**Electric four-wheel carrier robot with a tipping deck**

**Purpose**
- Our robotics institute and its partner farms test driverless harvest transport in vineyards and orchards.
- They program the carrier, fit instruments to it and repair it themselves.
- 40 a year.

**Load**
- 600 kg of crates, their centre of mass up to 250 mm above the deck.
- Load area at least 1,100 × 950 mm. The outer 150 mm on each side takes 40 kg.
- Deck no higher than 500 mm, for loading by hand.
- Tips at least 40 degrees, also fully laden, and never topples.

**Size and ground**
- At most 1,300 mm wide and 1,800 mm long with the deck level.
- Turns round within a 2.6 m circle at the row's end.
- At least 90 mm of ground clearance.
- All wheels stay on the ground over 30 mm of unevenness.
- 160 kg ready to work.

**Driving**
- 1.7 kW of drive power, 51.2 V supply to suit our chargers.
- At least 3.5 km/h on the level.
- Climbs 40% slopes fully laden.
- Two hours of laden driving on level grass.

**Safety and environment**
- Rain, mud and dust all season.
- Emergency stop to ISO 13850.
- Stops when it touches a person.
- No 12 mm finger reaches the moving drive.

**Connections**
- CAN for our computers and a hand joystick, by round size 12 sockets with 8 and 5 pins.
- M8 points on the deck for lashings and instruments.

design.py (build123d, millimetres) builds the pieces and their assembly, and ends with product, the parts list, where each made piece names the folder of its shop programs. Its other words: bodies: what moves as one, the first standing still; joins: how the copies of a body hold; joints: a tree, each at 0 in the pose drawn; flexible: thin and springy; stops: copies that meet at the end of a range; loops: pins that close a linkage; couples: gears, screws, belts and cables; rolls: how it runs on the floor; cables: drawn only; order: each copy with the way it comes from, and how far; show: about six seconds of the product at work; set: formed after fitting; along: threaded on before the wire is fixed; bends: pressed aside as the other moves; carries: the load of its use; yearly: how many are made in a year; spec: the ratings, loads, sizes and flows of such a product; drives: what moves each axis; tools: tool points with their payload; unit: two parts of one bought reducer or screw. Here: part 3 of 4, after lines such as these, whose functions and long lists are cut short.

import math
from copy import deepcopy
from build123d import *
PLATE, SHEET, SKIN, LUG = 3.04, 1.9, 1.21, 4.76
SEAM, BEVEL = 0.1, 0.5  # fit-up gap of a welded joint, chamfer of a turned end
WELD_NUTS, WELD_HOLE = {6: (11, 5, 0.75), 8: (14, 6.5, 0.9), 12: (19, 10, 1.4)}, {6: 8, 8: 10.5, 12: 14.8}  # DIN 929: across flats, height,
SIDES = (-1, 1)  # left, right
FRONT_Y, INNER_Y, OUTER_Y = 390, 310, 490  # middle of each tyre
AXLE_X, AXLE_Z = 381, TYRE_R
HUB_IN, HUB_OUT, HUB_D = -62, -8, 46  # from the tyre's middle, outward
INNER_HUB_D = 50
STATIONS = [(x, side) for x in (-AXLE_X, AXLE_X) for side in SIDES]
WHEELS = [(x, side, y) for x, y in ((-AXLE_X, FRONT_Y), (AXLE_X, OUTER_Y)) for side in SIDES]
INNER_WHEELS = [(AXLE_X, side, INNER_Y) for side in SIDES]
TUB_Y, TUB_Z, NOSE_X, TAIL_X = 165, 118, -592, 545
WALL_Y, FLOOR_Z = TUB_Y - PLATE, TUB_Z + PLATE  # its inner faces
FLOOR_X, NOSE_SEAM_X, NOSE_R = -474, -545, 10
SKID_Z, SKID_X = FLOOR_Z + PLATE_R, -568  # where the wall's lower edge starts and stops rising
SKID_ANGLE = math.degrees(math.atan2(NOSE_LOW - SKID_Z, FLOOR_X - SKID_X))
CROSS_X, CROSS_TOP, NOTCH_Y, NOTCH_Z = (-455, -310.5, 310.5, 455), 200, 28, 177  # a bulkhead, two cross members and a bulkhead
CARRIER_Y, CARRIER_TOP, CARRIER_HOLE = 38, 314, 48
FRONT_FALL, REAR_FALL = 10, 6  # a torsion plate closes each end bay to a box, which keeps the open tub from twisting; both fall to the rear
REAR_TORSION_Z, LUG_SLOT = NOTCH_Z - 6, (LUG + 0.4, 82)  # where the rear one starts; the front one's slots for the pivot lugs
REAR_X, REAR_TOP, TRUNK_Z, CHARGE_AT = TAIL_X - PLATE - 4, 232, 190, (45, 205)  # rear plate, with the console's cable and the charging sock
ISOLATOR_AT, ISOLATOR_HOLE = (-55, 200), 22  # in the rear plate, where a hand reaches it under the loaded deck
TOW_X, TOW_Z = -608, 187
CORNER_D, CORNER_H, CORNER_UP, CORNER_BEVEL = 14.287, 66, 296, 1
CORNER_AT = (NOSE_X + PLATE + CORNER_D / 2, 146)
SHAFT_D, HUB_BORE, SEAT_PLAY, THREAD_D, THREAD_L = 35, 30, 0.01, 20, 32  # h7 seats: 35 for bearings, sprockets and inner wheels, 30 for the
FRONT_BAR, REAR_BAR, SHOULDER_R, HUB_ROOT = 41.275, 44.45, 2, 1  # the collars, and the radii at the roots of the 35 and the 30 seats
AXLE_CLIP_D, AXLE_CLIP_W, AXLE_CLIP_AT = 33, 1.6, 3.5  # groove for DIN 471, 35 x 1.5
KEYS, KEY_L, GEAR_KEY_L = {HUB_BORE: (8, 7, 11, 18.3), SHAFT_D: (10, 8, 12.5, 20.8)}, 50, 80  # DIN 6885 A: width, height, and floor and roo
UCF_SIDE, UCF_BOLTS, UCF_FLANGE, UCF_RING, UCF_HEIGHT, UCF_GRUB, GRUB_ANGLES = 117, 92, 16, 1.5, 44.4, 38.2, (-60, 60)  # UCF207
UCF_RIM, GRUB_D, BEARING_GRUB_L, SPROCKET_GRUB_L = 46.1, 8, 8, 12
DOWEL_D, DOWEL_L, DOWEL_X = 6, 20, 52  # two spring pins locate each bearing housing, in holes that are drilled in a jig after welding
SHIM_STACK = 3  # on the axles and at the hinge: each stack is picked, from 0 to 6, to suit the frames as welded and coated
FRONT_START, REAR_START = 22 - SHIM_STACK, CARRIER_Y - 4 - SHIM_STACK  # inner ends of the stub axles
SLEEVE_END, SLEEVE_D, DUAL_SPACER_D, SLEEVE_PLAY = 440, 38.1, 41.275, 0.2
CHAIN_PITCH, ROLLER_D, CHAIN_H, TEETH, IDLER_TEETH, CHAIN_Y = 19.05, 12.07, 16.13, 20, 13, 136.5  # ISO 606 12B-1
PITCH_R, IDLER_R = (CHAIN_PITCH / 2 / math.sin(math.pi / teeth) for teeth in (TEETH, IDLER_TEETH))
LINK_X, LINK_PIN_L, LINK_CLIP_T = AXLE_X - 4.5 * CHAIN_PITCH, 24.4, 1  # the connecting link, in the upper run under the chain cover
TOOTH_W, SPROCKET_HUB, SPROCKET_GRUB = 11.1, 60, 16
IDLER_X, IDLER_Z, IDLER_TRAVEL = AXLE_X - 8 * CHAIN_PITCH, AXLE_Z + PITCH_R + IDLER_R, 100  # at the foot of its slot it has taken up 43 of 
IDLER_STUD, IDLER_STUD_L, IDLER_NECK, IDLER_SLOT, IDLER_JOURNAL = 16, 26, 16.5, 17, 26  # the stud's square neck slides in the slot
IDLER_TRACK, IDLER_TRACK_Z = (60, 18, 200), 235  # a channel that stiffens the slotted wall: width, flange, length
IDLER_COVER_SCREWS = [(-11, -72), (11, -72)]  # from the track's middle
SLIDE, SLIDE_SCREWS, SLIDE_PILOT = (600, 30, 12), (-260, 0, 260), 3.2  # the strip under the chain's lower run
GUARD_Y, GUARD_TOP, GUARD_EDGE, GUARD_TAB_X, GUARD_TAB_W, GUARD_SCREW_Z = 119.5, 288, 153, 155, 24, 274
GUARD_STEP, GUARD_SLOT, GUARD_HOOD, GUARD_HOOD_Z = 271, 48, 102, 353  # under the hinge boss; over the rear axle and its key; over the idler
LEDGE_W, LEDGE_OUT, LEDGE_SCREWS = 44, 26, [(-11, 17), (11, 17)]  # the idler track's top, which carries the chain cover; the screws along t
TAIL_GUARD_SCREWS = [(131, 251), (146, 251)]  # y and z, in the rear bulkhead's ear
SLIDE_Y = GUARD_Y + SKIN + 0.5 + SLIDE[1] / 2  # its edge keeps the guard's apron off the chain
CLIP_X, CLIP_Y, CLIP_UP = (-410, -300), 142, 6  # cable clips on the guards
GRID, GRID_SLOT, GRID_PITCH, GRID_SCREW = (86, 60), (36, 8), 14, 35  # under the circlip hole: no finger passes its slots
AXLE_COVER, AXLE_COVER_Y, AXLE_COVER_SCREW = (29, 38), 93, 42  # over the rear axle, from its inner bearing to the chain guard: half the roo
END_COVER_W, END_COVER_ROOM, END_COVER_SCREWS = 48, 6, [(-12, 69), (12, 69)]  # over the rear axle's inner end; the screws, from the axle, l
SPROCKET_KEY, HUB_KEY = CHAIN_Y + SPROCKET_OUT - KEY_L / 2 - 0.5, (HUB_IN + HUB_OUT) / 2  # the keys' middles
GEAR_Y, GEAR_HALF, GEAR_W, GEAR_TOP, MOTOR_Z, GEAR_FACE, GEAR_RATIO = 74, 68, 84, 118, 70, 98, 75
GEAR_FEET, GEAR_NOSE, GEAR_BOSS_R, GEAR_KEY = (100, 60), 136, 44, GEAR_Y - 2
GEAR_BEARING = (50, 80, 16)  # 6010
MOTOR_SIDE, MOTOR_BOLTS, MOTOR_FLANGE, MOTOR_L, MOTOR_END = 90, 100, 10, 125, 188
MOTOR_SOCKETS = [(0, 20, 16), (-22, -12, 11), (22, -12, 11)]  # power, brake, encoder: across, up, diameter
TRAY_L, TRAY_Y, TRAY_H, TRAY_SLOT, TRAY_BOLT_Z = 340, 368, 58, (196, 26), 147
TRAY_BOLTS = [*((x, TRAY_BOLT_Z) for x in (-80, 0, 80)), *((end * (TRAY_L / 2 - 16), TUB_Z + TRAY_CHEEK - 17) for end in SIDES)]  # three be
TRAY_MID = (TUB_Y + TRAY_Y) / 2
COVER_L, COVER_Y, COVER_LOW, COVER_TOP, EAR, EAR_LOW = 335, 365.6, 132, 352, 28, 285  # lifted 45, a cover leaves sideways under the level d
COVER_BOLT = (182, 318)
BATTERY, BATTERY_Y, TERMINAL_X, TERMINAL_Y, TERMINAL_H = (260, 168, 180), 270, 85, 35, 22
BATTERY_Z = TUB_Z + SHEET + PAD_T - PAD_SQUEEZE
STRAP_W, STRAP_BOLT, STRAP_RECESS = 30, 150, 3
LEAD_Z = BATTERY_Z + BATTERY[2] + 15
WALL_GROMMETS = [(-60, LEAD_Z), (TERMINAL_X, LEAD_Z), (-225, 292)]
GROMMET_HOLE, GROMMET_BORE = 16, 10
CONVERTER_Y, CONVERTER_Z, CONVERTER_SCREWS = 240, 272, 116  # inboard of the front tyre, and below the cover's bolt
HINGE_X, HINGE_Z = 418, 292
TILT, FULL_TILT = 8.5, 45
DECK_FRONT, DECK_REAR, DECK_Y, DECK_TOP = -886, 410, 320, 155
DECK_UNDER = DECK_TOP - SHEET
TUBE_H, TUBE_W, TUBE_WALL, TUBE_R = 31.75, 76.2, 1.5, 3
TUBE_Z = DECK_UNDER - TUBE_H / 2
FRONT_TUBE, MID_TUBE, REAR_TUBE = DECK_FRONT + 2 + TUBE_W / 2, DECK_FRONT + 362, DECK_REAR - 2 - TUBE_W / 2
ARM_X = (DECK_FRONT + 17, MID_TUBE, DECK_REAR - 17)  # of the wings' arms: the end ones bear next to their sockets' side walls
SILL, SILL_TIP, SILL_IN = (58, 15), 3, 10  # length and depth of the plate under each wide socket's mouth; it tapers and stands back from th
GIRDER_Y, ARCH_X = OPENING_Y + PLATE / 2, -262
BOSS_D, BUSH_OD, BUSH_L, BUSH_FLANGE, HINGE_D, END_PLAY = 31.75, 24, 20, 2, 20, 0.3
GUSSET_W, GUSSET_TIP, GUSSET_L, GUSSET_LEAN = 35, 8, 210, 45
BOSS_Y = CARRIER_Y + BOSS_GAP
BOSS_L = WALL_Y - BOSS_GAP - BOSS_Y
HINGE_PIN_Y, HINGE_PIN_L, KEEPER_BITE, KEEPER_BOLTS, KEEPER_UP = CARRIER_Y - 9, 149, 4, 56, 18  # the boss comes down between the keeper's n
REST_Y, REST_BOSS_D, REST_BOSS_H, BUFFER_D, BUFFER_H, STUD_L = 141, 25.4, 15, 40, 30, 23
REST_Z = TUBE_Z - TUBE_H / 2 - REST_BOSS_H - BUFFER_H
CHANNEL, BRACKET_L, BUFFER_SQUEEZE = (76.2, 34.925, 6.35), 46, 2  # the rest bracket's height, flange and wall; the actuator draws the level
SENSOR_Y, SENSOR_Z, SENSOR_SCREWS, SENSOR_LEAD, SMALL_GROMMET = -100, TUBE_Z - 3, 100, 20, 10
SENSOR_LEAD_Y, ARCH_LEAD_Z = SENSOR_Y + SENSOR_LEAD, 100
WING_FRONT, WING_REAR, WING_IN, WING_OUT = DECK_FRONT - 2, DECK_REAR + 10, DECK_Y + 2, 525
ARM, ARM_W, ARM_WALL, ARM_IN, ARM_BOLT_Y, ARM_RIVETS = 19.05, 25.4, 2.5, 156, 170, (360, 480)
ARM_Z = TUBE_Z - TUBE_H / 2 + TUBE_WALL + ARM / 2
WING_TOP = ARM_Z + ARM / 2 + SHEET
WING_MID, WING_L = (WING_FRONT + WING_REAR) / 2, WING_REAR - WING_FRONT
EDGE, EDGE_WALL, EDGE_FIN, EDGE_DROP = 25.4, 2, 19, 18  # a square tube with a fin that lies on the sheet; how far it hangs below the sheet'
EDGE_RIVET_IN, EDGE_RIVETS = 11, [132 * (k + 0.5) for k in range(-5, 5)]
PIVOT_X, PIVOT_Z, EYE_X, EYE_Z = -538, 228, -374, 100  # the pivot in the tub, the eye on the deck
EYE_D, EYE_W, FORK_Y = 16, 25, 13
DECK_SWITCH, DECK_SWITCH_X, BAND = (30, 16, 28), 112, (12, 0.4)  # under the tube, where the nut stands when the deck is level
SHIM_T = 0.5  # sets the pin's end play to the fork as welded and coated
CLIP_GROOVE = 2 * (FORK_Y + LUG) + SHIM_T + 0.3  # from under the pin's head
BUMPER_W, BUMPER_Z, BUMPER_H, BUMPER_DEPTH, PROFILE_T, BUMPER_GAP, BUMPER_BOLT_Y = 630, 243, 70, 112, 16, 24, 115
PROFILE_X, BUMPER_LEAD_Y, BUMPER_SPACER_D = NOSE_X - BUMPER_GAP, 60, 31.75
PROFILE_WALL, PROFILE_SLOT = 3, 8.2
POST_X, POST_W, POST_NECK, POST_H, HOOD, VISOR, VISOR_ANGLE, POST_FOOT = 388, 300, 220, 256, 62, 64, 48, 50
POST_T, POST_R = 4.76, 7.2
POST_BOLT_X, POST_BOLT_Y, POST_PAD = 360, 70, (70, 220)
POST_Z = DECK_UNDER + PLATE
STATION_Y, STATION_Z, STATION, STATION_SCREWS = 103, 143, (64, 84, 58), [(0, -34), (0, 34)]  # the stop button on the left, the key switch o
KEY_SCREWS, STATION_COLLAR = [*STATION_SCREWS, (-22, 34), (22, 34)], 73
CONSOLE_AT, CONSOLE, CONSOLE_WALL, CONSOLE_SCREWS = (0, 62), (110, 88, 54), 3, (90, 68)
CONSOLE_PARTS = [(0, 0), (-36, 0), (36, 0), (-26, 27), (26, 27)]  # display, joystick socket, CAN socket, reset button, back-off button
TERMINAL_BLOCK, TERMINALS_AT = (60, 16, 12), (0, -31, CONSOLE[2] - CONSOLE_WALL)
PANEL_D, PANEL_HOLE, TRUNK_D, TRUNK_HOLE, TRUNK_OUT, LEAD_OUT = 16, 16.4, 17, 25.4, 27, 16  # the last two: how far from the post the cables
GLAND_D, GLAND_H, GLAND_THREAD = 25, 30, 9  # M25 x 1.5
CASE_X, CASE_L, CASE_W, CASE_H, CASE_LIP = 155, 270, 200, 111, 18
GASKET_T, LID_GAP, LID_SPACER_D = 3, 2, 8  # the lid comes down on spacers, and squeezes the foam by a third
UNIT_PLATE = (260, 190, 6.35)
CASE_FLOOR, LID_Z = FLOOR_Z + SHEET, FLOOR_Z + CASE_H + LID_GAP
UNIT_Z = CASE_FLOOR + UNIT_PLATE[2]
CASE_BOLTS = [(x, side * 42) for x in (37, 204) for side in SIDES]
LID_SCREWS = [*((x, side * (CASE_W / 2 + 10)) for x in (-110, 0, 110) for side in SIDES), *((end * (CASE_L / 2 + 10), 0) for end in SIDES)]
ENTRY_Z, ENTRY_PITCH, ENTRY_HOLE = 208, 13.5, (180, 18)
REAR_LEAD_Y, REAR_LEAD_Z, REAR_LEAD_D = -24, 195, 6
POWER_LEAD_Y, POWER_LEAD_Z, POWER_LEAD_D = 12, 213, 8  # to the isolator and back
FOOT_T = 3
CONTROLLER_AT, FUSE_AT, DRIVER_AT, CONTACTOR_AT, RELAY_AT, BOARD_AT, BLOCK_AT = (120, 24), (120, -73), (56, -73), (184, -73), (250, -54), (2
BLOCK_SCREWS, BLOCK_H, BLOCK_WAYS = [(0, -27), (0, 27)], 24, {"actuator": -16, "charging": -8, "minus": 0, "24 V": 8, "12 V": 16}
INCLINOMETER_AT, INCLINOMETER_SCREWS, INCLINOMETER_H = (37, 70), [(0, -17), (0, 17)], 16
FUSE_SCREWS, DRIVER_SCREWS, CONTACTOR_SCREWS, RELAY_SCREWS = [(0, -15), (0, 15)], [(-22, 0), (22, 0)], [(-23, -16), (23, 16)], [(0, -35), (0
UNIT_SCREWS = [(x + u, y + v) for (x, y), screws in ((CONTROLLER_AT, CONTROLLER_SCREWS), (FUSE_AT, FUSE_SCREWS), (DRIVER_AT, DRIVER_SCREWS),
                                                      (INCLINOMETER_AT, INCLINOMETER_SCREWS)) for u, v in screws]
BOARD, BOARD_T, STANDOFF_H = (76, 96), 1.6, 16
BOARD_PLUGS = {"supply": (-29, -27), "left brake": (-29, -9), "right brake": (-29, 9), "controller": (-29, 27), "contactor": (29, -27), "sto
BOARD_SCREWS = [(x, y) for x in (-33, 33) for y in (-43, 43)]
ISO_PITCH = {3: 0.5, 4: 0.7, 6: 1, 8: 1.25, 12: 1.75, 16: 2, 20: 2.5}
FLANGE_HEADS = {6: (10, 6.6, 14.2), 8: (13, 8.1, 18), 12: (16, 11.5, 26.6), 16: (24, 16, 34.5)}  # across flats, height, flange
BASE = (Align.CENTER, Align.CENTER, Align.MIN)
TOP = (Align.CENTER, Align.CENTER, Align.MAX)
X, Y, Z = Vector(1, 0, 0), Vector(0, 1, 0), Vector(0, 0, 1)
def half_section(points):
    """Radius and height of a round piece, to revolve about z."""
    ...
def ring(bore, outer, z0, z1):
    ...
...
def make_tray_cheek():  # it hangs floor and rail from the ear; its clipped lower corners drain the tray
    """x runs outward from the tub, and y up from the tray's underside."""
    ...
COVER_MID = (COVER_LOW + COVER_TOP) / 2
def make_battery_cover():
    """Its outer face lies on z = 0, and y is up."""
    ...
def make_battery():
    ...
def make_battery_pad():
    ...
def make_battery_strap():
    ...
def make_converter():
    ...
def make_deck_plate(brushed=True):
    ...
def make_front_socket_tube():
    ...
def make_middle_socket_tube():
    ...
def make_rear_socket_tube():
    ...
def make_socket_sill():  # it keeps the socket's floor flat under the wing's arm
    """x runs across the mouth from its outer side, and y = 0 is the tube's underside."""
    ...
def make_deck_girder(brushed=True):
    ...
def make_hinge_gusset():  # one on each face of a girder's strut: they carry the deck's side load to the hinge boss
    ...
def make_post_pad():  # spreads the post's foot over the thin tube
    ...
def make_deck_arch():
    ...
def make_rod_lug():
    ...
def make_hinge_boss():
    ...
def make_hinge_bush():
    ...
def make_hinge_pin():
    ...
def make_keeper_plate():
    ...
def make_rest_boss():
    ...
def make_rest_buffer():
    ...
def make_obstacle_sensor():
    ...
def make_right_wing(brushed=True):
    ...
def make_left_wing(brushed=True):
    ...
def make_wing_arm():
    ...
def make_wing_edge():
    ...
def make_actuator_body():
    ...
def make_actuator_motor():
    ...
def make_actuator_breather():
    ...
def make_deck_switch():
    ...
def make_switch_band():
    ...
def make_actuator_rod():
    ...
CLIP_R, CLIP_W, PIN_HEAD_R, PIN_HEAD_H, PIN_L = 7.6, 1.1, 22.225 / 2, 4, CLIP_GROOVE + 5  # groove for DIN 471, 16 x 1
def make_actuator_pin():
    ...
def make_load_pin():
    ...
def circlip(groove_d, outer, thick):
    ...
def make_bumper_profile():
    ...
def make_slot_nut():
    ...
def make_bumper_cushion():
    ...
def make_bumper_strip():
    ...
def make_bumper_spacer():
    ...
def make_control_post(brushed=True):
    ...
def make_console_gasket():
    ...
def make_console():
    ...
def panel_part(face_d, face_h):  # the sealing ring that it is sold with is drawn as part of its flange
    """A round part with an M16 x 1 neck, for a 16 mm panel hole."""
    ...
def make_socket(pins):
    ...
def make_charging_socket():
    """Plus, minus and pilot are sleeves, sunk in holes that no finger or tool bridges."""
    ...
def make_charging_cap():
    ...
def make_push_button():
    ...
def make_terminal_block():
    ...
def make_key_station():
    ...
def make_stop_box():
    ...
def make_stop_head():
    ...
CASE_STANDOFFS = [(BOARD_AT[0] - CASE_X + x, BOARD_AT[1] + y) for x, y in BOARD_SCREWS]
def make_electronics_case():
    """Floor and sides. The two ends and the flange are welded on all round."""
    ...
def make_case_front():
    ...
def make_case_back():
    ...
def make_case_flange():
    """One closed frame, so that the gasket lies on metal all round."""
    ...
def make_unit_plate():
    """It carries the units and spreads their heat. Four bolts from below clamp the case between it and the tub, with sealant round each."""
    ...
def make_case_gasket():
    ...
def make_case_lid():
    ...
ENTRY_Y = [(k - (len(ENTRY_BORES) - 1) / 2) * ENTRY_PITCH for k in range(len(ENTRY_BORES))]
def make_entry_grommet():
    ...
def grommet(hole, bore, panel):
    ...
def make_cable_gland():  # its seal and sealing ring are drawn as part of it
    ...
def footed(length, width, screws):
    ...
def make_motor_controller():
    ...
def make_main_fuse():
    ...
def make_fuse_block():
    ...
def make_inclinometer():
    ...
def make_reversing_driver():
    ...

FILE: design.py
def make_contactor():
    with BuildPart() as contactor:
        extrude(footed(58, 44, CONTACTOR_SCREWS), FOOT_T)
        Cylinder(21, 42, align=BASE)
        with Locations((-11, 0), (11, 0)):
            Cylinder(6, 54, align=BASE)
    return contactor.part


def make_safety_relay():
    with BuildPart() as relay:
        extrude(footed(62, 80, RELAY_SCREWS), FOOT_T)
        Box(62, 60, 22.5, align=BASE)
    return relay.part


def make_isolator():
    with BuildPart() as switch:
        revolve(half_section([(0, -30), (10, -30), (10, -12), (ISOLATOR_HOLE / 2, -12), (ISOLATOR_HOLE / 2, 0), (24, 0), (24, 10, 3), (0, 10)]), Axis.Z)
        Box(44, 12, 28, align=BASE)  # its handle
    return switch.part


def make_interface_board():
    with BuildPart() as board:
        with BuildSketch():
            Rectangle(*BOARD)
            add(holes(BOARD_SCREWS, 3.2), mode=Mode.SUBTRACT)
        extrude(amount=BOARD_T)
    return board.part


# Standard parts

def hexagon(across, bore=0):
    with BuildSketch() as shape:
        RegularPolygon(across / 2, 6, major_radius=False)
        if bore:
            Circle(bore / 2, mode=Mode.SUBTRACT)
    return shape.sketch


def flange_bolt(d, length):
    across, high, flange = FLANGE_HEADS[d]
    with BuildPart() as bolt:
        revolve(half_section([(0, -length), (d / 2 - 0.6, -length), (d / 2, 0.6 - length), (d / 2, 0), (flange / 2, 0), (flange / 2, 1.2), (0, 4.5)]), Axis.Z)
        extrude(hexagon(across), high)
    return bolt.part


def flange_nut(d):
    across, _, flange = FLANGE_HEADS[d]
    with BuildPart() as nut:
        revolve(half_section([(d / 2, 0), (flange / 2, 0), (flange / 2, 1.2), (d / 2, 3.2)]), Axis.Z)
        extrude(hexagon(across, d), d)
    return nut.part


def weld_nut(d):
    across, high, pilot = WELD_NUTS[d]
    with BuildPart() as nut:
        extrude(hexagon(across, d), high)
        revolve(ring(d, WELD_HOLE[d] - 0.1, -pilot, 0), Axis.Z)
    return nut.part


def socket_screw(d, length, head_d, head_h, key_size, domed=True):
    crown = [(head_d / 2, 0.15 * head_h), (0.36 * head_d, 0.7 * head_h), (0.62 * key_size, head_h)] if domed else [(head_d / 2, head_h)]
    with BuildPart() as screw:
        revolve(half_section([(0, -length), (0.4 * d, -length), (d / 2, 0.1 * d - length), (d / 2, 0), (head_d / 2, 0), *crown, (0, head_h)]), Axis.Z)
        extrude(Plane.XY.offset(head_h) * hexagon(key_size), -0.55 * head_h, mode=Mode.SUBTRACT)
    return screw.part


def tapping_screw(length):
    with BuildPart() as screw:
        revolve(half_section([(0, -length), (0.4, -length), (2.1, 3.4 - length), (2.1, 0), (4, 0), (4, 2), (2.6, 3.5), (0, 3.5)]), Axis.Z)
        with Locations((0, 0, 3.5), Pos(0, 0, 3.5) * Rot(0, 0, 90)):
            Box(4, 0.9, 2, align=TOP, mode=Mode.SUBTRACT)
    return screw.part


def grub_screw(length):
    r = GRUB_D / 2
    with BuildPart() as screw:
        revolve(half_section([(0, -length), (r - 1, -length), (r, 1 - length), (r, 0), (0, 0)]), Axis.Z)
        extrude(hexagon(4), -3, mode=Mode.SUBTRACT)
    return screw.part


def make_spring_pin():
    r, c = DOWEL_D / 2, 1.3
    with BuildPart() as pin:
        revolve(half_section([(r - 1.2, -DOWEL_L), (r - 0.6, -DOWEL_L), (r, c - DOWEL_L), (r, -c), (r - 0.6, 0), (r - 1.2, 0)]), Axis.Z)
        Box(0.7, DOWEL_D, DOWEL_L, align=(Align.CENTER, Align.MAX, Align.MAX), mode=Mode.SUBTRACT)
    return pin.part


def make_axle_nut():
    with BuildPart() as nut:
        extrude(hexagon(30), 18)
        revolve(half_section([(0, 0), (15, 0), (17.5, 2), (17.5, 16), (15, 18), (0, 18)]), Axis.Z, mode=Mode.INTERSECT)
        with Locations((0, 0, 18)):
            Cone(14.1, 12, 6, align=BASE)
        Cylinder(THREAD_D / 2, 24, align=BASE, mode=Mode.SUBTRACT)
    return nut.part


def plain_ring(*steps):
    """Rings on one axis, each as bore, outside, bottom, top."""
    with BuildPart() as part:
        for step in steps:
            revolve(ring(*step), Axis.Z)
    return part.part


def panel_nut(d, across, thick=4):
    with BuildPart() as nut:
        extrude(hexagon(across, d), thick)
    return nut.part


def make_blind_rivet(grip):
    with BuildPart() as rivet:
        revolve(half_section([(1.2, -8), (2, -8), (2.7, -grip - 1.5), (2.7, -grip), (2, -grip), (2, 0), (4.2, 0), (4.2, 0.6), (1.2, 1.7)]), Axis.Z)
    return rivet.part


# Places

def at(point, way, x_way=None):
    """A piece's origin on that point, and its z along that way."""
    return Location(Plane(point, x_dir=x_way, z_dir=way))


def on_axle(x, side, y):
    return at((x, side * y, AXLE_Z), side * Y, -Z)


def upright(x, y, z):
    """For a flat piece that stands along the robot."""
    return at((x, y, z), -Y, X)


def across(x, z):
    """For a flat piece that stands across the robot."""
    return at((x, 0, z), X, Y)


def deck_at(tilt):
    return Location((HINGE_X, 0, HINGE_Z), (0, tilt, 0))


def reach(tilt):
    """From the actuator's pivot to its eye."""
    return (deck_at(tilt) * Pos(EYE_X, 0, EYE_Z)).position - Vector(PIVOT_X, 0, PIVOT_Z)


def lean(tilt):
    return reach(tilt).get_angle(X)


DECK = deck_at(TILT)
ACTUATOR = Location((PIVOT_X, 0, PIVOT_Z), (0, -lean(TILT), 0))
POST = Location((DECK * Pos(POST_X, 0, POST_Z)).position)
PANEL = POST * at((0, *CONSOLE_AT), X, Y)
STOP, KEY = (POST * at((0, side * STATION_Y, STATION_Z), X, Y) for side in SIDES)
MOTORS = [at((GEAR_FACE - AXLE_X, side * GEAR_Y, AXLE_Z + MOTOR_Z), X, Y) for side in SIDES]
BEARINGS = [*(on_axle(x, side, TUB_Y) for x, side in STATIONS), *(on_axle(AXLE_X, side, CARRIER_Y) for side in SIDES)]
CONVERTERS = [at((-COVER_L / 2, side * CONVERTER_Y, CONVERTER_Z), -X, Y) for side in SIDES]
CHARGE = at((REAR_X + PLATE, *CHARGE_AT), X, Y)

SENSOR = DECK * at((DECK_FRONT, SENSOR_Y, SENSOR_Z), -X, -Y)
ISOLATOR = at((REAR_X + PLATE, *ISOLATOR_AT), X, Y)
LOAD_PIN, ROD_PIN = upright(PIVOT_X, FORK_Y + LUG, PIVOT_Z), DECK * at((EYE_X, -FORK_Y - LUG, EYE_Z), Y, X)
IDLERS = [at((IDLER_X, side * CHAIN_Y, IDLER_Z), side * Y, -Z) for side in SIDES]
TRACKS = [at((IDLER_X, side * TUB_Y, IDLER_TRACK_Z), side * Y, -side * X) for side in SIDES]
CASE_FRONT_X, CASE_BACK_X = CASE_X - CASE_L / 2, CASE_X + CASE_L / 2 - SHEET
HINGE_PINS = [at((HINGE_X, side * HINGE_PIN_Y, HINGE_Z), side * Y, Z) for side in SIDES]
AXLE_GROOVES = [on_axle(x, side, (FRONT_START if x < 0 else REAR_START) + AXLE_CLIP_AT) for x, side in STATIONS]
SILLS = [DECK * at((x, side * (DECK_Y - SILL_IN - PLATE / 2), TUBE_Z - TUBE_H / 2), end * Y, -end * X) for end, x in zip(SIDES, (FRONT_TUBE - TUBE_W / 2, REAR_TUBE + TUBE_W / 2)) for side in SIDES]
GLANDS = [across(REAR_X + PLATE, TRUNK_Z), PANEL * at((0, CONSOLE[1] / 2, TRUNK_OUT), Y, X)]
BEARING_GRUBS = [unit * Rot(0, 0, angle) * at((-SHAFT_D / 2 - BEARING_GRUB_L, 0, UCF_GRUB), -X) for unit in BEARINGS for angle in GRUB_ANGLES]
GUSSETS = [DECK * at((0, side * GIRDER_Y + face * PLATE / 2, 0), face * Z.rotate(Axis.Y, -GUSSET_LEAN), X.rotate(Axis.Y, -GUSSET_LEAN)) for side in SIDES for face in SIDES]
AXLE_ENDS = [at((AXLE_X, side * (CARRIER_Y - PLATE), AXLE_Z), -side * Y, side * X) for side in SIDES]
FLIP = Rot(180, 0, 0)

# Bolted joints: under the head, with z away from the work. What has no serrated or locking nut goes in with thread locker.
BEARING_BOLTS = [unit * Pos(x, y, UCF_FLANGE) for unit in BEARINGS for x, y in grid(0, 0, UCF_BOLTS, UCF_BOLTS)]
GEAR_BOLTS = [at((x, y, TUB_Z), -Z) for side in SIDES for x, y in grid(-AXLE_X, side * GEAR_Y, *GEAR_FEET)]
TRAY_BOLTS_AT = [at((x, side * (TUB_Y + SHEET), z), side * Y) for side in SIDES for x, z in TRAY_BOLTS]
COVER_BOLTS = [at((k * COVER_BOLT[0], side * (TUB_Y + SKIN), COVER_BOLT[1]), side * Y) for side in SIDES for k in SIDES]
STRAP_BOLTS = [at((k * STRAP_BOLT, side * BATTERY_Y, TUB_Z), -Z) for side in SIDES for k in SIDES]
KEEPER_BOLTS_AT = [at((HINGE_X + k * KEEPER_BOLTS / 2, side * (TUB_Y + LUG), HINGE_Z + KEEPER_UP), side * Y) for side in SIDES for k in SIDES]
CONVERTER_SCREWS_AT = [unit * Pos(k * CONVERTER_SCREWS / 2, 0, FOOT_T) for unit in CONVERTERS for k in SIDES]
GUARD_SCREWS = [at((k * GUARD_TAB_X, side * TUB_Y, GUARD_SCREW_Z), side * Y) for side in SIDES for k in SIDES]
LEDGE_SCREWS_AT = [Pos(IDLER_X + x, side * (TUB_Y + y), GUARD_HOOD_Z) for side in SIDES for x, y in LEDGE_SCREWS]
TAIL_GUARD_SCREWS_AT = [at((CROSS_X[3] + PLATE / 2, side * y, z), X) for side in SIDES for y, z in TAIL_GUARD_SCREWS]
AXLE_COVER_SCREWS_AT = [at((AXLE_X + k * AXLE_COVER_SCREW, side * AXLE_COVER_Y, TUB_Z), -Z) for side in SIDES for k in SIDES]
COVER_SCREWS_AT = [*(at((k * GRID_SCREW - AXLE_X, 0, TUB_Z - SHEET), -Z) for k in SIDES), *(end * Pos(x, y, SKIN) for end in AXLE_ENDS for x, y in END_COVER_SCREWS)]
ARM_BOLTS = [DECK * Pos(x, side * ARM_BOLT_Y, ARM_Z - ARM / 2 + ARM_WALL) for side in SIDES for x in ARM_X]
POST_BOLTS = [DECK * Pos(POST_BOLT_X, side * POST_BOLT_Y, POST_Z + POST_T) for side in SIDES]
STATION_SCREWS_AT = [station * Pos(x, y, -POST_T) * FLIP for station, places in ((STOP, STATION_SCREWS), (KEY, KEY_SCREWS)) for x, y in places]


def behind(bolts, grip):
    """The nuts' places for those bolts."""
    return [bolt * Pos(0, 0, -grip) * FLIP for bolt in bolts]


def copies(piece, places):
    return [place * piece for place in places]


if __name__ == "__main__":
    assembly = Compound(children=[
        Location() * make_tub(),  # Tub-1
        Location() * make_nose_plate(),  # Nose plate-1
        Location((FLOOR_X, 0, SKID_Z), (0, SKID_ANGLE, 0)) * make_skid_plate(),  # Skid plate-1
        across(REAR_X, FLOOR_Z) * make_rear_plate(),  # Rear plate-1
        across(CROSS_X[0], FLOOR_Z) * make_front_bulkhead(),  # Front bulkhead-1
        *copies(make_cross_member(), [across(x, FLOOR_Z) for x in CROSS_X[1:3]]),  # Cross member
        across(CROSS_X[3], FLOOR_Z) * make_rear_bulkhead(),  # Rear bulkhead-1
        *copies(make_bearing_carrier(), [upright(0, side * (CARRIER_Y - PLATE / 2), 0) for side in SIDES]),  # Bearing carrier
        upright(TOW_X, 0, TOW_Z) * make_towing_lug(),  # Towing lug-1
        *copies(make_pivot_lug(), [upright(PIVOT_X, side * (FORK_Y + LUG / 2), PIVOT_Z) for side in SIDES]),  # Pivot lug
        Location((FRONT_TORSION_X, 0, NOTCH_Z + SEAM), (0, FRONT_FALL, 0)) * make_front_torsion_plate(),  # Front torsion plate-1
        Location((REAR_TORSION_X, 0, REAR_TORSION_Z), (0, REAR_FALL, 0)) * make_rear_torsion_plate(),  # Rear torsion plate-1
        *copies(make_corner_post(), [Pos(CORNER_AT[0], side * CORNER_AT[1], CORNER_UP - CORNER_H) for side in SIDES]),  # Corner post
        *copies(make_rest_bracket(), [at((HINGE_X + MID_TUBE, side * WALL_Y, HINGE_Z + REST_Z + BUFFER_SQUEEZE - CHANNEL[0] / 2), -side * Y, X) for side in SIDES]),  # Rest bracket

        *copies(make_front_axle(), [on_axle(-AXLE_X, side, 0) for side in SIDES]),  # Front axle
        *copies(make_rear_axle(), [on_axle(AXLE_X, side, 0) for side in SIDES]),  # Rear axle
        *copies(make_key(KEY_L, SHAFT_D), [on_axle(x, side, SPROCKET_KEY) for x, side in STATIONS]),  # Sprocket key
        *copies(make_key(KEY_L, HUB_BORE), [on_axle(x, side, y + HUB_KEY) for x, side, y in WHEELS]),  # Hub key
        *copies(make_key(KEY_L, SHAFT_D), [on_axle(x, side, y + HUB_KEY) for x, side, y in INNER_WHEELS]),  # Inner hub key
        *copies(make_key(GEAR_KEY_L, SHAFT_D), [on_axle(-AXLE_X, side, GEAR_KEY) for side in SIDES]),  # Gearbox key
        *copies(circlip(AXLE_CLIP_D, 41, 1.5), [groove * Pos(0, 0, 0.05) for groove in AXLE_GROOVES]),  # Axle circlip
        *copies(plain_ring((SHAFT_D + 0.1, 45, 0, SHIM_STACK)), [groove * Pos(0, 0, AXLE_CLIP_W) for groove in AXLE_GROOVES]),  # Axle shim
        *copies(make_bearing_housing(), BEARINGS),  # Bearing housing
        *copies(make_bearing_ring(), BEARINGS),  # Bearing ring
        *copies(grub_screw(BEARING_GRUB_L), BEARING_GRUBS),  # Bearing grub screw
        *copies(make_spring_pin(), [unit * Pos(0, k * DOWEL_X, UCF_FLANGE) for unit in BEARINGS for k in SIDES]),  # Spring pin
        *copies(flange_bolt(12, 30), BEARING_BOLTS[:16]),  # Bearing bolt
        *copies(socket_screw(12, 30, 21, 6.6, 8), BEARING_BOLTS[16:]),  # Carrier screw
        *copies(weld_nut(12), behind(BEARING_BOLTS, UCF_FLANGE + PLATE)),  # Weld nut M12
        *copies(make_sprocket(), [on_axle(x, side, CHAIN_Y) for x, side in STATIONS]),  # Sprocket
        *copies(grub_screw(SPROCKET_GRUB_L), [on_axle(x, side, CHAIN_Y) * at((-SHAFT_D / 2 - SPROCKET_GRUB_L, 0, SPROCKET_GRUB), -X) for x, side in STATIONS]),  # Sprocket grub screw
        *copies(make_chain(), [upright(0, side * CHAIN_Y, AXLE_Z) for side in SIDES]),  # Chain
        *copies(make_connecting_link(), [at((LINK_X, side * CHAIN_Y, AXLE_Z + PITCH_R), -side * Y, X) for side in SIDES]),  # Connecting link
        *copies(make_idler(), IDLERS),  # Idler
        *copies(make_idler_stud(), IDLERS),  # Idler stud
        *copies(flange_nut(IDLER_STUD), [idler * Pos(0, 0, TUB_Y + PLATE - CHAIN_Y) for idler in IDLERS]),  # Idler nut
        *copies(make_idler_track(), TRACKS),  # Idler track
        *copies(make_idler_cover(), TRACKS),  # Idler cover
        *copies(socket_screw(4, 8, 7.6, 2.2, 2.5), [track * Pos(x, y, PLATE + SKIN) for track in TRACKS for x, y in IDLER_COVER_SCREWS]),  # Idler cover screw
        *copies(make_chain_slide(), [Pos(0, side * SLIDE_Y, FLOOR_Z) for side in SIDES]),  # Chain slide
        *copies(tapping_screw(13), [at((x, side * SLIDE_Y, TUB_Z), -Z) for side in SIDES for x in SLIDE_SCREWS]),  # Slide screw
        Location() * make_left_chain_guard(),  # Left chain guard-1
        Location() * make_right_chain_guard(),  # Right chain guard-1
        Location() * make_left_chain_cover(),  # Left chain cover-1
        Location() * make_right_chain_cover(),  # Right chain cover-1
        Location() * make_left_tail_guard(),  # Left tail guard-1
        Location() * make_right_tail_guard(),  # Right tail guard-1
        *copies(make_guard_foot(), [upright(AXLE_X, side * (GUARD_Y - 2.5 - PLATE / 2), FLOOR_Z) for side in SIDES]),  # Guard foot
        *copies(make_cable_clip(), [Pos(x, side * CLIP_Y, GUARD_TOP) for side in SIDES for x in CLIP_X]),  # Cable clip
        *copies(make_axle_cover(), [Pos(AXLE_X, side * AXLE_COVER_Y, FLOOR_Z) for side in SIDES]),  # Axle cover
        *copies(make_axle_end_cover(), AXLE_ENDS),  # Axle end cover
        Pos(-AXLE_X, 0, TUB_Z - SHEET) * make_drain_grid(),  # Drain grid-1
        *copies(socket_screw(4, 8, 7.6, 2.2, 2.5), COVER_SCREWS_AT),  # Cover screw
        *copies(make_tyre(), [upright(x, side * y, AXLE_Z) for x, side, y in WHEELS]),  # Tyre
        *copies(make_rim(HUB_BORE, HUB_D, HUB_ROOT), [on_axle(*wheel) for wheel in WHEELS]),  # Rim
        *copies(make_tyre(), [upright(x, side * y, AXLE_Z) for x, side, y in INNER_WHEELS]),  # Inner tyre
        *copies(make_rim(SHAFT_D, INNER_HUB_D, SHOULDER_R), [on_axle(*wheel) for wheel in INNER_WHEELS]),  # Inner rim
        *copies(make_wheel_sleeve(), [on_axle(-AXLE_X, side, FRONT_Y + HUB_OUT) for side in SIDES]),  # Wheel sleeve
        *copies(make_dual_spacer(), [on_axle(AXLE_X, side, INNER_Y + HUB_OUT) for side in SIDES]),  # Dual spacer
        *copies(plain_ring((21, 37, 0, 3)), [on_axle(x, side, SLEEVE_END if x < 0 else OUTER_Y + HUB_OUT) for x, side in STATIONS]),  # Axle washer
        *copies(make_axle_nut(), [on_axle(x, side, 3 + (SLEEVE_END if x < 0 else OUTER_Y + HUB_OUT)) for x, side in STATIONS]),  # Axle nut

        *copies(make_gearbox_case(), [Pos(-AXLE_X, side * GEAR_Y, AXLE_Z) for side in SIDES]),  # Gearbox case
        *copies(make_gearbox_wheel(), [on_axle(-AXLE_X, side, GEAR_Y) for side in SIDES]),  # Gearbox wheel
        *copies(make_gearbox_bearing(), [on_axle(-AXLE_X, side, GEAR_Y + y) for side in SIDES for y in (2 - GEAR_W / 2, GEAR_W / 2 - 2 - GEAR_BEARING[2])]),  # Gearbox bearing
        *copies(make_gearbox_pinion(), MOTORS),  # Gearbox pinion
        *copies(flange_bolt(8, 16), GEAR_BOLTS),  # Gearbox bolt
        *copies(make_motor_housing(), MOTORS),  # Motor housing
        *copies(make_motor_stator(), MOTORS),  # Motor stator
        *copies(make_motor_rotor(), MOTORS),  # Motor rotor
        *copies(make_motor_brake(), MOTORS),  # Motor brake
        *copies(make_motor_encoder(), MOTORS),  # Motor encoder
        *copies(make_motor_cap(), MOTORS),  # Motor cap
        *copies(socket_screw(6, 20, 10, 6, 5, domed=False), [motor * Rot(0, 0, 45 + 90 * k) * Pos(MOTOR_BOLTS / 2, 0, MOTOR_FLANGE) for motor in MOTORS for k in range(4)]),  # Motor screw

        *copies(make_battery_tray(), [at((0, side * TRAY_MID, TUB_Z), Z, -side * X) for side in SIDES]),  # Battery tray
        *copies(make_tray_cheek(), [at((end * (TRAY_L - SHEET) / 2, side * TUB_Y, TUB_Z), side * X, side * Y) for side in SIDES for end in SIDES]),  # Tray cheek
        *copies(make_battery_pad(), [Pos(0, side * BATTERY_Y, TUB_Z + SHEET) for side in SIDES]),  # Battery pad
        *copies(make_battery(), [at((0, side * BATTERY_Y, BATTERY_Z), Z, -side * X) for side in SIDES]),  # Battery
        *copies(make_battery_strap(), [Pos(0, side * BATTERY_Y, TUB_Z + SHEET) for side in SIDES]),  # Battery strap
        *copies(make_battery_cover(), [at((0, side * COVER_Y, COVER_MID), -side * Y, side * X) for side in SIDES]),  # Battery cover
        CONVERTERS[0] * make_converter(),  # Converter 24 V-1
        CONVERTERS[1] * make_converter(),  # Converter 12 V-1
        *copies(flange_bolt(8, 12), [*TRAY_BOLTS_AT, *COVER_BOLTS]),  # Box bolt
        *copies(weld_nut(8), [*behind(TRAY_BOLTS_AT, SHEET + PLATE), *behind(COVER_BOLTS, SKIN + PLATE)]),  # Weld nut M8
        *copies(flange_bolt(6, 16), [*STRAP_BOLTS, *KEEPER_BOLTS_AT]),  # Bolt M6
        *copies(flange_nut(6), [*behind(STRAP_BOLTS, 2 * SHEET), *behind(ARM_BOLTS, ARM_WALL + TUBE_WALL)]),  # Nut M6
        *copies(weld_nut(6), behind(KEEPER_BOLTS_AT, LUG + PLATE)),  # Weld nut M6

        DECK * make_deck_plate(),  # Deck plate-1
        DECK * Pos(FRONT_TUBE, 0, TUBE_Z) * make_front_socket_tube(),  # Front socket tube-1
        DECK * Pos(MID_TUBE, 0, TUBE_Z) * make_middle_socket_tube(),  # Middle socket tube-1
        DECK * Pos(REAR_TUBE, 0, TUBE_Z) * make_rear_socket_tube(),  # Rear socket tube-1
        *copies(make_socket_sill(), SILLS),  # Socket sill
        *copies(make_deck_girder(), [DECK * upright(0, side * GIRDER_Y, 0) for side in SIDES]),  # Deck girder
        *copies(make_hinge_gusset(), GUSSETS),  # Hinge gusset
        DECK * Pos(REAR_TUBE, 0, DECK_UNDER) * make_post_pad(),  # Post pad-1
        DECK * across(ARCH_X, 0) * make_deck_arch(),  # Deck arch-1
        *copies(make_rod_lug(), [DECK * upright(EYE_X, side * (FORK_Y + LUG / 2), EYE_Z) for side in SIDES]),  # Rod lug
        *copies(make_hinge_boss(), [DECK * at((0, side * BOSS_Y, 0), side * Y) for side in SIDES]),  # Hinge boss
        *copies(make_hinge_bush(), [DECK * at((0, side * y, 0), way * side * Y) for side in SIDES for y, way in ((BOSS_Y, 1), (BOSS_Y + BOSS_L, -1))]),  # Hinge bush
        *copies(make_rest_boss(), [DECK * Pos(MID_TUBE, side * REST_Y, REST_Z + BUFFER_H) for side in SIDES]),  # Rest boss
        *copies(make_rest_buffer(), [DECK * Pos(MID_TUBE, side * REST_Y, REST_Z + BUFFER_H) * FLIP for side in SIDES]),  # Rest buffer
        SENSOR * make_obstacle_sensor(),  # Obstacle sensor-1
        *copies(tapping_screw(13), [SENSOR * Pos(k * SENSOR_SCREWS / 2, 0, FOOT_T) for k in SIDES]),  # Tapping screw
        *copies(make_hinge_pin(), HINGE_PINS),  # Hinge pin
        *copies(plain_ring((HINGE_D + 0.1, 28, 0, SHIM_STACK)), [at((HINGE_X, side * y, HINGE_Z), side * Y) for side in SIDES for y in (CARRIER_Y, WALL_Y - SHIM_STACK)]),  # Hinge shim
        *copies(make_keeper_plate(), [at((HINGE_X, side * TUB_Y, HINGE_Z + KEEPER_UP), side * Y, X) for side in SIDES]),  # Keeper plate

        DECK * make_left_wing(),  # Left wing-1
        DECK * make_right_wing(),  # Right wing-1
        *copies(make_wing_arm(), [DECK * at((x, side * ARM_IN, ARM_Z), Z, side * X) for side in SIDES for x in ARM_X]),  # Wing arm
        *copies(make_wing_edge(), [DECK * at((WING_MID, side * WING_OUT, WING_TOP), Z, side * X) for side in SIDES]),  # Wing edge
        *copies(make_blind_rivet(SHEET + ARM_WALL), [DECK * Pos(x, side * y, WING_TOP) for side in SIDES for x in ARM_X for y in ARM_RIVETS]),  # Blind rivet
        *copies(make_blind_rivet(SHEET + EDGE_WALL), [DECK * Pos(WING_MID + x, side * (WING_OUT - EDGE_RIVET_IN), WING_TOP + EDGE_WALL) for side in SIDES for x in EDGE_RIVETS]),  # Edge rivet
        *copies(socket_screw(6, 12, 10.5, 3.3, 4), ARM_BOLTS),  # Arm bolt

        ACTUATOR * make_actuator_body(),  # Actuator body-1
        ACTUATOR * at((50, -30, -13), -Y) * make_actuator_motor(),  # Actuator motor-1
        ACTUATOR * at((-16, -8, 45), -X) * make_actuator_breather(),  # Actuator breather-1
        ACTUATOR * Pos(DECK_SWITCH_X, 0, 0) * make_deck_switch(),  # Deck switch-1
        ACTUATOR * Pos(DECK_SWITCH_X, 0, 0) * make_switch_band(),  # Switch band-1
        ACTUATOR * Pos(reach(TILT).length, 0, 0) * make_actuator_rod(),  # Actuator rod-1
        LOAD_PIN * make_load_pin(),  # Load pin-1
        ROD_PIN * make_actuator_pin(),  # Actuator pin-1
        *copies(plain_ring((EYE_D + 0.1, 22, -SHIM_T, 0)), [pin * Pos(0, 0, CLIP_GROOVE) for pin in (LOAD_PIN, ROD_PIN)]),  # Shim
        *copies(circlip(2 * CLIP_R, 19.6, 1), [pin * Pos(0, 0, CLIP_GROOVE + 0.05) for pin in (LOAD_PIN, ROD_PIN)]),  # Circlip

        Pos(PROFILE_X - PROFILE_T, 0, BUMPER_Z) * make_bumper_profile(),  # Bumper profile-1
        Pos(PROFILE_X - PROFILE_T, 0, BUMPER_Z) * make_bumper_cushion(),  # Bumper cushion-1
        Pos(PROFILE_X - PROFILE_T, 0, BUMPER_Z) * make_bumper_strip(),  # Bumper strip-1
        *copies(make_bumper_spacer(), [at((PROFILE_X, side * BUMPER_BOLT_Y, BUMPER_Z), X) for side in SIDES]),  # Bumper spacer
        *copies(make_slot_nut(), [at((PROFILE_X - PROFILE_WALL, side * BUMPER_BOLT_Y, BUMPER_Z), X, Y) for side in SIDES]),  # Slot nut
        *copies(flange_bolt(8, 35), [at((NOSE_X + PLATE, side * BUMPER_BOLT_Y, BUMPER_Z), X) for side in SIDES]),  # Bumper bolt

        POST * make_control_post(),  # Control post-1
        *copies(flange_bolt(8, 20), POST_BOLTS),  # Post bolt
        *copies(flange_nut(8), behind(POST_BOLTS, POST_T + PLATE + TUBE_WALL)),  # Nut M8
        PANEL * make_console(),  # Console-1
        PANEL * make_console_gasket(),  # Console gasket-1
        *copies(grommet(GROMMET_HOLE, 6, CONSOLE_WALL), [PANEL * at((side * CONSOLE[0] / 2, 0, LEAD_OUT), -side * X) for side in SIDES]),  # Console grommet
        *copies(tapping_screw(16), [PANEL * Pos(x, y, -POST_T) * FLIP for x, y in grid(0, 0, *CONSOLE_SCREWS)]),  # Console screw
        PANEL * Pos(*CONSOLE_PARTS[0], CONSOLE[2]) * panel_part(44, 7),  # Display-1
        PANEL * Pos(*CONSOLE_PARTS[1], CONSOLE[2]) * make_socket(5),  # Joystick socket-1
        PANEL * Pos(*CONSOLE_PARTS[2], CONSOLE[2]) * make_socket(8),  # CAN socket-1
        *copies(make_push_button(), [PANEL * Pos(x, y, CONSOLE[2]) for x, y in CONSOLE_PARTS[3:]]),  # Push button
        CHARGE * make_charging_socket(),  # Charging socket-1
        CHARGE * make_charging_cap(),  # Charging cap-1
        *copies(panel_nut(PANEL_D, 19), [*(PANEL * Pos(x, y, CONSOLE[2] - CONSOLE_WALL) * FLIP for x, y in CONSOLE_PARTS), *behind([CHARGE], PLATE)]),  # Panel nut
        PANEL * Pos(*TERMINALS_AT) * make_terminal_block(),  # Terminal block-1
        STOP * make_stop_box(),  # Stop box-1
        STOP * Pos(0, 0, STATION_COLLAR) * make_stop_head(),  # Stop button-1
        KEY * make_key_station(),  # Key station-1

        Pos(CASE_X, 0, FLOOR_Z) * make_electronics_case(),  # Electronics case-1
        across(CASE_FRONT_X, FLOOR_Z) * make_case_front(),  # Case front-1
        across(CASE_BACK_X, FLOOR_Z) * make_case_back(),  # Case back-1
        Pos(CASE_X, 0, FLOOR_Z + CASE_H - SHEET) * make_case_flange(),  # Case flange-1
        Pos(CASE_X, 0, CASE_FLOOR) * make_unit_plate(),  # Unit plate-1
        *copies(flange_bolt(6, 12), [at((x, y, TUB_Z), -Z) for x, y in CASE_BOLTS]),  # Case bolt
        Pos(CASE_X, 0, LID_Z - LID_GAP) * make_case_gasket(),  # Case gasket-1
        *copies(plain_ring((4.3, LID_SPACER_D, -LID_GAP, 0)), [Pos(CASE_X + x, y, LID_Z) for x, y in LID_SCREWS]),  # Lid spacer

        Pos(CASE_X, 0, LID_Z) * make_case_lid(),  # Case lid-1
        *copies(plain_ring((4, 7.9, 0, 2), (4, 5.4, -0.9, 0)), [*(Pos(CASE_X + x, y, FLOOR_Z + CASE_H - SHEET) * FLIP for x, y in LID_SCREWS), *behind(GUARD_SCREWS, PLATE + SKIN), *behind(CONVERTER_SCREWS_AT, FOOT_T + SKIN), *behind(TAIL_GUARD_SCREWS_AT, PLATE + SKIN), *behind(AXLE_COVER_SCREWS_AT, PLATE + SKIN)]),  # Clinch nut
        *copies(socket_screw(4, 10, 7.6, 2.2, 2.5), [*(Pos(CASE_X + x, y, LID_Z + SHEET) for x, y in LID_SCREWS), *STATION_SCREWS_AT, *GUARD_SCREWS, *CONVERTER_SCREWS_AT, *LEDGE_SCREWS_AT, *TAIL_GUARD_SCREWS_AT, *AXLE_COVER_SCREWS_AT]),  # Screw M4
        *copies(socket_screw(4, 8, 7.6, 2.2, 2.5), [Pos(x, y, UNIT_Z + FOOT_T) for x, y in UNIT_SCREWS]),  # Unit screw
        Pos(*CONTROLLER_AT, UNIT_Z) * make_motor_controller(),  # Motor controller-1
        Pos(*FUSE_AT, UNIT_Z) * make_main_fuse(),  # Main fuse-1
        Pos(*BLOCK_AT, UNIT_Z) * make_fuse_block(),  # Fuse block-1
        Pos(*INCLINOMETER_AT, UNIT_Z) * make_inclinometer(),  # Inclinometer-1
        Pos(*DRIVER_AT, UNIT_Z) * make_reversing_driver(),  # Reversing driver-1
        Pos(*CONTACTOR_AT, UNIT_Z) * make_contactor(),  # Contactor-1
        Pos(*RELAY_AT, UNIT_Z) * make_safety_relay(),  # Safety relay-1
        ISOLATOR * make_isolator(),  # Isolator-1
        ISOLATOR * Pos(0, 0, -PLATE) * FLIP * panel_nut(ISOLATOR_HOLE, 27),  # Isolator nut-1
        Pos(*BOARD_AT, CASE_FLOOR + STANDOFF_H) * make_interface_board(),  # Interface board-1
        *copies(plain_ring((3, 4.2, 0, STANDOFF_H)), [Pos(CASE_X + x, y, CASE_FLOOR) for x, y in CASE_STANDOFFS]),  # Standoff
        *copies(socket_screw(3, 6, 5.7, 1.65, 2), [Pos(CASE_X + x, y, CASE_FLOOR + STANDOFF_H + BOARD_T) for x, y in CASE_STANDOFFS]),  # Screw M3
        across(CASE_FRONT_X, ENTRY_Z) * make_entry_grommet(),  # Entry grommet-1
        *copies(grommet(GROMMET_HOLE, GROMMET_BORE, PLATE), [*(at((x, side * WALL_Y, z), side * Y) for side in SIDES for x, z in WALL_GROMMETS), at((NOSE_X, BUMPER_LEAD_Y, BUMPER_Z), X), DECK * at((ARCH_X - PLATE / 2, SENSOR_LEAD_Y, ARCH_LEAD_Z), X)]),  # Grommet
        DECK * at((FRONT_TUBE + TUBE_W / 2, SENSOR_LEAD_Y, SENSOR_Z), -X) * grommet(SMALL_GROMMET, REAR_LEAD_D, TUBE_WALL),  # Sensor grommet-1
        *copies(make_cable_gland(), GLANDS),  # Trunk gland
        *copies(panel_nut(GLAND_D, 32, 6), [*behind(GLANDS[:1], PLATE), *behind(GLANDS[1:], CONSOLE_WALL)]),  # Gland nut
        across(CASE_BACK_X, TRUNK_Z) * grommet(GLAND_D, TRUNK_D, SHEET),  # Case trunk grommet-1
        *copies(grommet(GROMMET_HOLE, REAR_LEAD_D, SHEET), [at((CASE_BACK_X, side * REAR_LEAD_Y, REAR_LEAD_Z), X) for side in SIDES]),  # Case grommet
        *copies(grommet(GROMMET_HOLE, POWER_LEAD_D, SHEET), [at((CASE_BACK_X, side * POWER_LEAD_Y, POWER_LEAD_Z), X) for side in SIDES]),  # Power grommet
    ])


def named(piece, *numbers):
    return [f"{piece}-{n}" for n in numbers]


def run(piece, first, last):
    return named(piece, *range(first, last + 1))


def made(name, material, finish, **more):
    return {name: {"folder": name.lower().replace(" ", "_"), "material": material, "finish": finish, **more}}


def bought(name, material, finish, grams, *threads):
    return {"bought": name, "material": material, "finish": finish, "grams": grams, **({"threads": list(threads)} if threads else {})}


def thread(d, start, end, male=False, pitch=None):
    return {"male": male, "d": d, "pitch": pitch or ISO_PITCH[d], "from": list(start), "to": list(end)}


def bought_bolt(d, length, grams):
    return bought(f"hex flange bolt M{d} x {length}, class 8.8, zinc plated, DIN 6921", "steel, class 8.8", "zinc steel", grams, thread(d, (0, 0, -2 * ISO_PITCH[d]), (0, 0, -length), True))


def bought_nut(d, grams):
    return bought(f"serrated flange nut M{d}, class 8, zinc plated, DIN 6923", "steel, class 8", "zinc steel", grams, thread(d, (0, 0, 0), (0, 0, d)))


def bought_key(length, seat, grams):
    return bought(f"round-ended key {KEYS[seat][0]} x {KEYS[seat][1]} x {length} to DIN 6885", "steel C45", "steel", grams)


def bought_station(name, grams, screws):
    return bought(name, "ABS", "light grey plastic", grams, *(thread(4, (x, y, 0), (x, y, 10)) for x, y in screws))


def bought_panel_part(name, finish, grams):
    return bought(name, "brass, plastic", finish, grams, thread(PANEL_D, (0, 0, 0), (0, 0, -12), True, 1))


def put(names, way=None, travel=40, then=(), **more):
    """then: further straight moves, if the first doesn't lead outside."""
    route = {"path": [list(way * travel), *map(list, then)]} if then else {"from": list(way), "travel": travel} if way else {}
    return {"put": [names] if isinstance(names, str) else names, **route, **more}


def group(name, way, travel, *steps, then=()):
    return [{"group": name, "steps": list(steps)}, put("@" + name, way, travel, then)]


def axle_body(station, *others):
    return [*named("Sprocket", station), *named("Sprocket key", station), *named("Sprocket grub screw", station), *named("Bearing ring", station), *named("Bearing grub screw", 2 * station - 1, 2 * station),
            *named("Axle circlip", station), *named("Axle shim", station), *named("Axle washer", station), *named("Axle nut", station), *(name for piece in ("Tyre", "Rim", "Hub key") for name in named(piece, station)), *others]


def grub_steps(bearing, travel):
    return [put(f"Bearing grub screw-{k}", BEARING_GRUBS[k - 1].z_axis.direction, travel) for k in (2 * bearing - 1, 2 * bearing)]


def pin_step(bearing, out):
    return put(run("Spring pin", 2 * bearing - 1, 2 * bearing), out, DOWEL_L + 2)


def drive_steps(n, side):
    """One side's gearmotor, axles and chain; n is 1 on the left and 2 on the right.
    A long hexagon key reaches the carrier's screws through the wall's weld nuts. Each sprocket lies with its hub in the wall's hole until its axle is pushed in.
    The gearbox finds its place on the axle before its bolts are tightened. The chain is threaded through the cross members, and closed with its link."""
    out = side * Y
    steps = group(f"inner bearing {n}", out, 5, put([f"Bearing housing-{n + 4}", f"Bearing ring-{n + 4}"]), pin_step(n + 4, out), then=[LIFT])
    steps += [put(run("Carrier screw", 4 * n - 3, 4 * n), out, 48, [LIFT]), put(named("Sprocket", n, n + 2), -out, 5.2, [50 * Z, -8 * out, LIFT])]
    steps += group(f"gearmotor {n}", Z, 260,
                   put([f"Gearbox case-{n}", f"Gearbox wheel-{n}", f"Gearbox pinion-{n}", *run("Gearbox bearing", 2 * n - 1, 2 * n)]),
                   put([f"Motor {part}-{n}" for part in ("housing", "stator", "rotor", "brake", "encoder", "cap")], X, 45), put(run("Motor screw", 4 * n - 3, 4 * n), X, 25))
    steps.append(put(run("Gearbox bolt", 4 * n - 3, 4 * n), -Z, 20))
    for station, axle, keys in ((n, f"Front axle-{n}", [f"Gearbox key-{n}"]), (n + 2, f"Rear axle-{n}", [])):
        steps += group(f"axle {station}", out, 160, put(axle), put([f"Bearing housing-{station}", f"Bearing ring-{station}"], -out, 190),
                       *grub_steps(station, 60), pin_step(station, out), put([f"Sprocket key-{station}", *keys], -Z, 12))
        steps += [put(run("Bearing bolt", 4 * station - 3, 4 * station), out, 36), put(f"Sprocket grub screw-{station}", Z, 200)]
    for piece in ("Axle shim", "Axle circlip"):
        steps += [put(f"{piece}-{n}", -out, 20, [-130 * Z]), put(f"{piece}-{n + 2}", -out, 30, [LIFT])]
    return steps + [*grub_steps(n + 4, 200), put(f"Axle end cover-{n}", -out, 10, [LIFT]), put(run("Cover screw", 2 * n + 1, 2 * n + 2), -out, 12, [LIFT]),
                    *group(f"axle cover {n}", Z, 260, put(f"Axle cover-{n}"), put(run("Clinch nut", 2 * n + 19, 2 * n + 20), Z, 130)), put(run("Screw M4", 2 * n + 29, 2 * n + 30), -Z, 14),
                    put([f"Idler-{n}", f"Idler stud-{n}"], -out, 32, [LIFT]), put(f"Idler nut-{n}", out, 24), put([f"Chain-{n}", f"Connecting link-{n}"], in_place="opened"), put(f"Idler cover-{n}", out), put(run("Idler cover screw", 2 * n - 1, 2 * n), out, 20),
                    *group(f"guard {n}", Z, 260, put(GUARDS[n - 1]), put(run("Clinch nut", 2 * n + 7, 2 * n + 8), -out, 6, [-40 * Z]), put(run("Cable clip", 2 * n - 1, 2 * n), Z, 10)),
                    put(run("Screw M4", 2 * n + 13, 2 * n + 14), out, 12),
                    *group(f"tail guard {n}", Z, 260, put(TAIL_GUARDS[n - 1]), put(run("Clinch nut", 2 * n + 15, 2 * n + 16), -X, 60)), put(run("Screw M4", 2 * n + 25, 2 * n + 26), X, 14),
                    put(CHAIN_COVERS[n - 1], Z, 260), put(run("Screw M4", 2 * n + 21, 2 * n + 22), Z, 14)]


def weld_nut_steps(n, side):
    nuts = [*(name for station in (n, n + 2) for name in run("Weld nut M12", 4 * station - 3, 4 * station)),
            *run("Weld nut M8", 5 * n - 4, 5 * n), *run("Weld nut M8", 2 * n + 9, 2 * n + 10), *run("Weld nut M6", 2 * n - 1, 2 * n)]
    return [put(nuts, -side * Y, 30, [LIFT]), put(f"Idler track-{n}", side * Y)]


def battery_steps(n, side):
    out = side * Y
    return [*group(f"tray {n}", out, 30, put(f"Battery tray-{n}"), put(run("Tray cheek", 2 * n - 1, 2 * n), Z, 130)), put(run("Box bolt", 5 * n - 4, 5 * n), out, 18),
            put(f"Battery pad-{n}", Z, 70), put(f"Battery-{n}", Z, 70), put(f"Battery strap-{n}", Z, 200), put(run("Bolt M6", 2 * n - 1, 2 * n), -Z, 18), put(run("Nut M6", 2 * n - 1, 2 * n), Z, 16),
            *group(f"cover {n}", Z, 45, put(f"Battery cover-{n}"), put(run("Clinch nut", 2 * n + 11, 2 * n + 12), X, 6, [-200 * Z]), put(f"Converter {24 // n} V-1", -X, 20), put(run("Screw M4", 2 * n + 17, 2 * n + 18), -X, 15), then=[220 * out]),
            put(run("Box bolt", 2 * n + 9, 2 * n + 10), out, 18)]


def wheel_steps(n, side):
    out = side * Y
    return [put(f"Inner hub key-{n}", -Z, 12), put([f"Inner tyre-{n}", f"Inner rim-{n}"], out, 300), put(f"Dual spacer-{n}", out, 220), put(named("Hub key", n, n + 2), -Z, 12),
            *(put([f"Tyre-{wheel}", f"Rim-{wheel}"], out, 300) for wheel in (n, n + 2)), put(f"Wheel sleeve-{n}", out, 220), put(named("Axle washer", n, n + 2), out, 40), put(named("Axle nut", n, n + 2), out, 40)]


def wing_steps(n, side):
    return [*group(f"wing {n}", side * Y, 180, put(("Left wing-1", "Right wing-1")[n - 1]), put(run("Wing arm", 3 * n - 2, 3 * n), -UP, 30), put(f"Wing edge-{n}", UP, 30),
                   put([*run("Blind rivet", 6 * n - 5, 6 * n), *run("Edge rivet", 10 * n - 9, 10 * n)], UP, 12)),
            put(run("Arm bolt", 3 * n - 2, 3 * n), UP, 45), put(run("Nut M6", 3 * n + 2, 3 * n + 4), -UP, 20, [side * 450 * Y])]


def fixed(x, y, z, way):
    return ["frame", [x, y, z], list(Vector(way).normalized())]


def carried(x, y, z, way):
    """A cable's point on the deck, in the deck's own coordinates."""
    return ["deck", list((DECK * Pos(x, y, z)).position), list(Vector(way).normalized().rotate(Axis.Y, TILT))]


def by_post(x, y, z, way):
    return ["deck", list(POST.position + Vector(x, y, z)), list(Vector(way).normalized())]


def terminal(y):
    return by_post(TERMINALS_AT[2] - TERMINAL_BLOCK[2], y, CONSOLE_AT[1] + TERMINALS_AT[1], X)


def panel_tail(y, up=0):
    return by_post(CONSOLE[2] - 24, y, CONSOLE_AT[1] + up, -X)


def cable(d, colour, *points):
    return {"d": d, "finish": colour + " rubber", "through": list(points)}


def entry(k):
    return [fixed(CASE_FRONT_X + x, ENTRY_Y[k], ENTRY_Z, X) for x in (-5, 7)]


def to_tail(y, z, way):
    """Between the case and the rear bay, through the notches of cross member and bulkhead."""
    points = [(CASE_BACK_X - 6, y), (CASE_BACK_X + 8, y), (CROSS_X[2] + 6, 0.8 * y), (CROSS_X[3] + 6, 0.8 * y)]
    return [fixed(x, y, z, way * X) for x, y in points[::way]]


def isolator_stud(k, way):
    return fixed(REAR_X + PLATE - 30, ISOLATOR_AT[0], ISOLATOR_AT[1] + 5 * k, way * X)


def unit_top(place, x, y, high, way=-Z):
    return fixed(place[0] + x, place[1] + y, UNIT_Z + high, way)


def board_plug(name, way=-Z):
    return unit_top(BOARD_AT, *BOARD_PLUGS[name], STANDOFF_H - UNIT_PLATE[2] + BOARD_T, way)


def fuse_way(name, end, way=-Z):
    """end: 1 where the fuse is fed, -1 where its lead leaves."""
    return unit_top(BLOCK_AT, 6 * end, BLOCK_WAYS[name], BLOCK_H, way)


def motor_socket(side, k):
    return fixed(GEAR_FACE - AXLE_X + MOTOR_END + 8, side * GEAR_Y + MOTOR_SOCKETS[k][0], AXLE_Z + MOTOR_Z + MOTOR_SOCKETS[k][1], X)


def through_wall(side, k):
    return [fixed(WALL_GROMMETS[k][0], side * y, WALL_GROMMETS[k][1], -side * Y) for y in (TUB_Y + 4, WALL_Y - 4)]


def battery_lead(side):
    return [fixed(-TERMINAL_X, side * (BATTERY_Y - TERMINAL_Y - 11), LEAD_Z, -side * Y), *through_wall(side, 0), fixed(-45, side * 100, 285, (0.3, -side * 0.5, -0.8))]


def over_guard(side):
    """Through the clips and the rest bracket, and down behind the motor."""
    return [*(fixed(x, side * CLIP_Y, GUARD_TOP + CLIP_UP, X) for x in CLIP_X), *(fixed(x, side * 145, 307, X) for x in (-230, -85)),
            fixed(-58, side * 112, 303, (1, -side * 0.8, -0.4)), fixed(-35, side * 82, 255, (1, -side * 0.6, -1.2))]
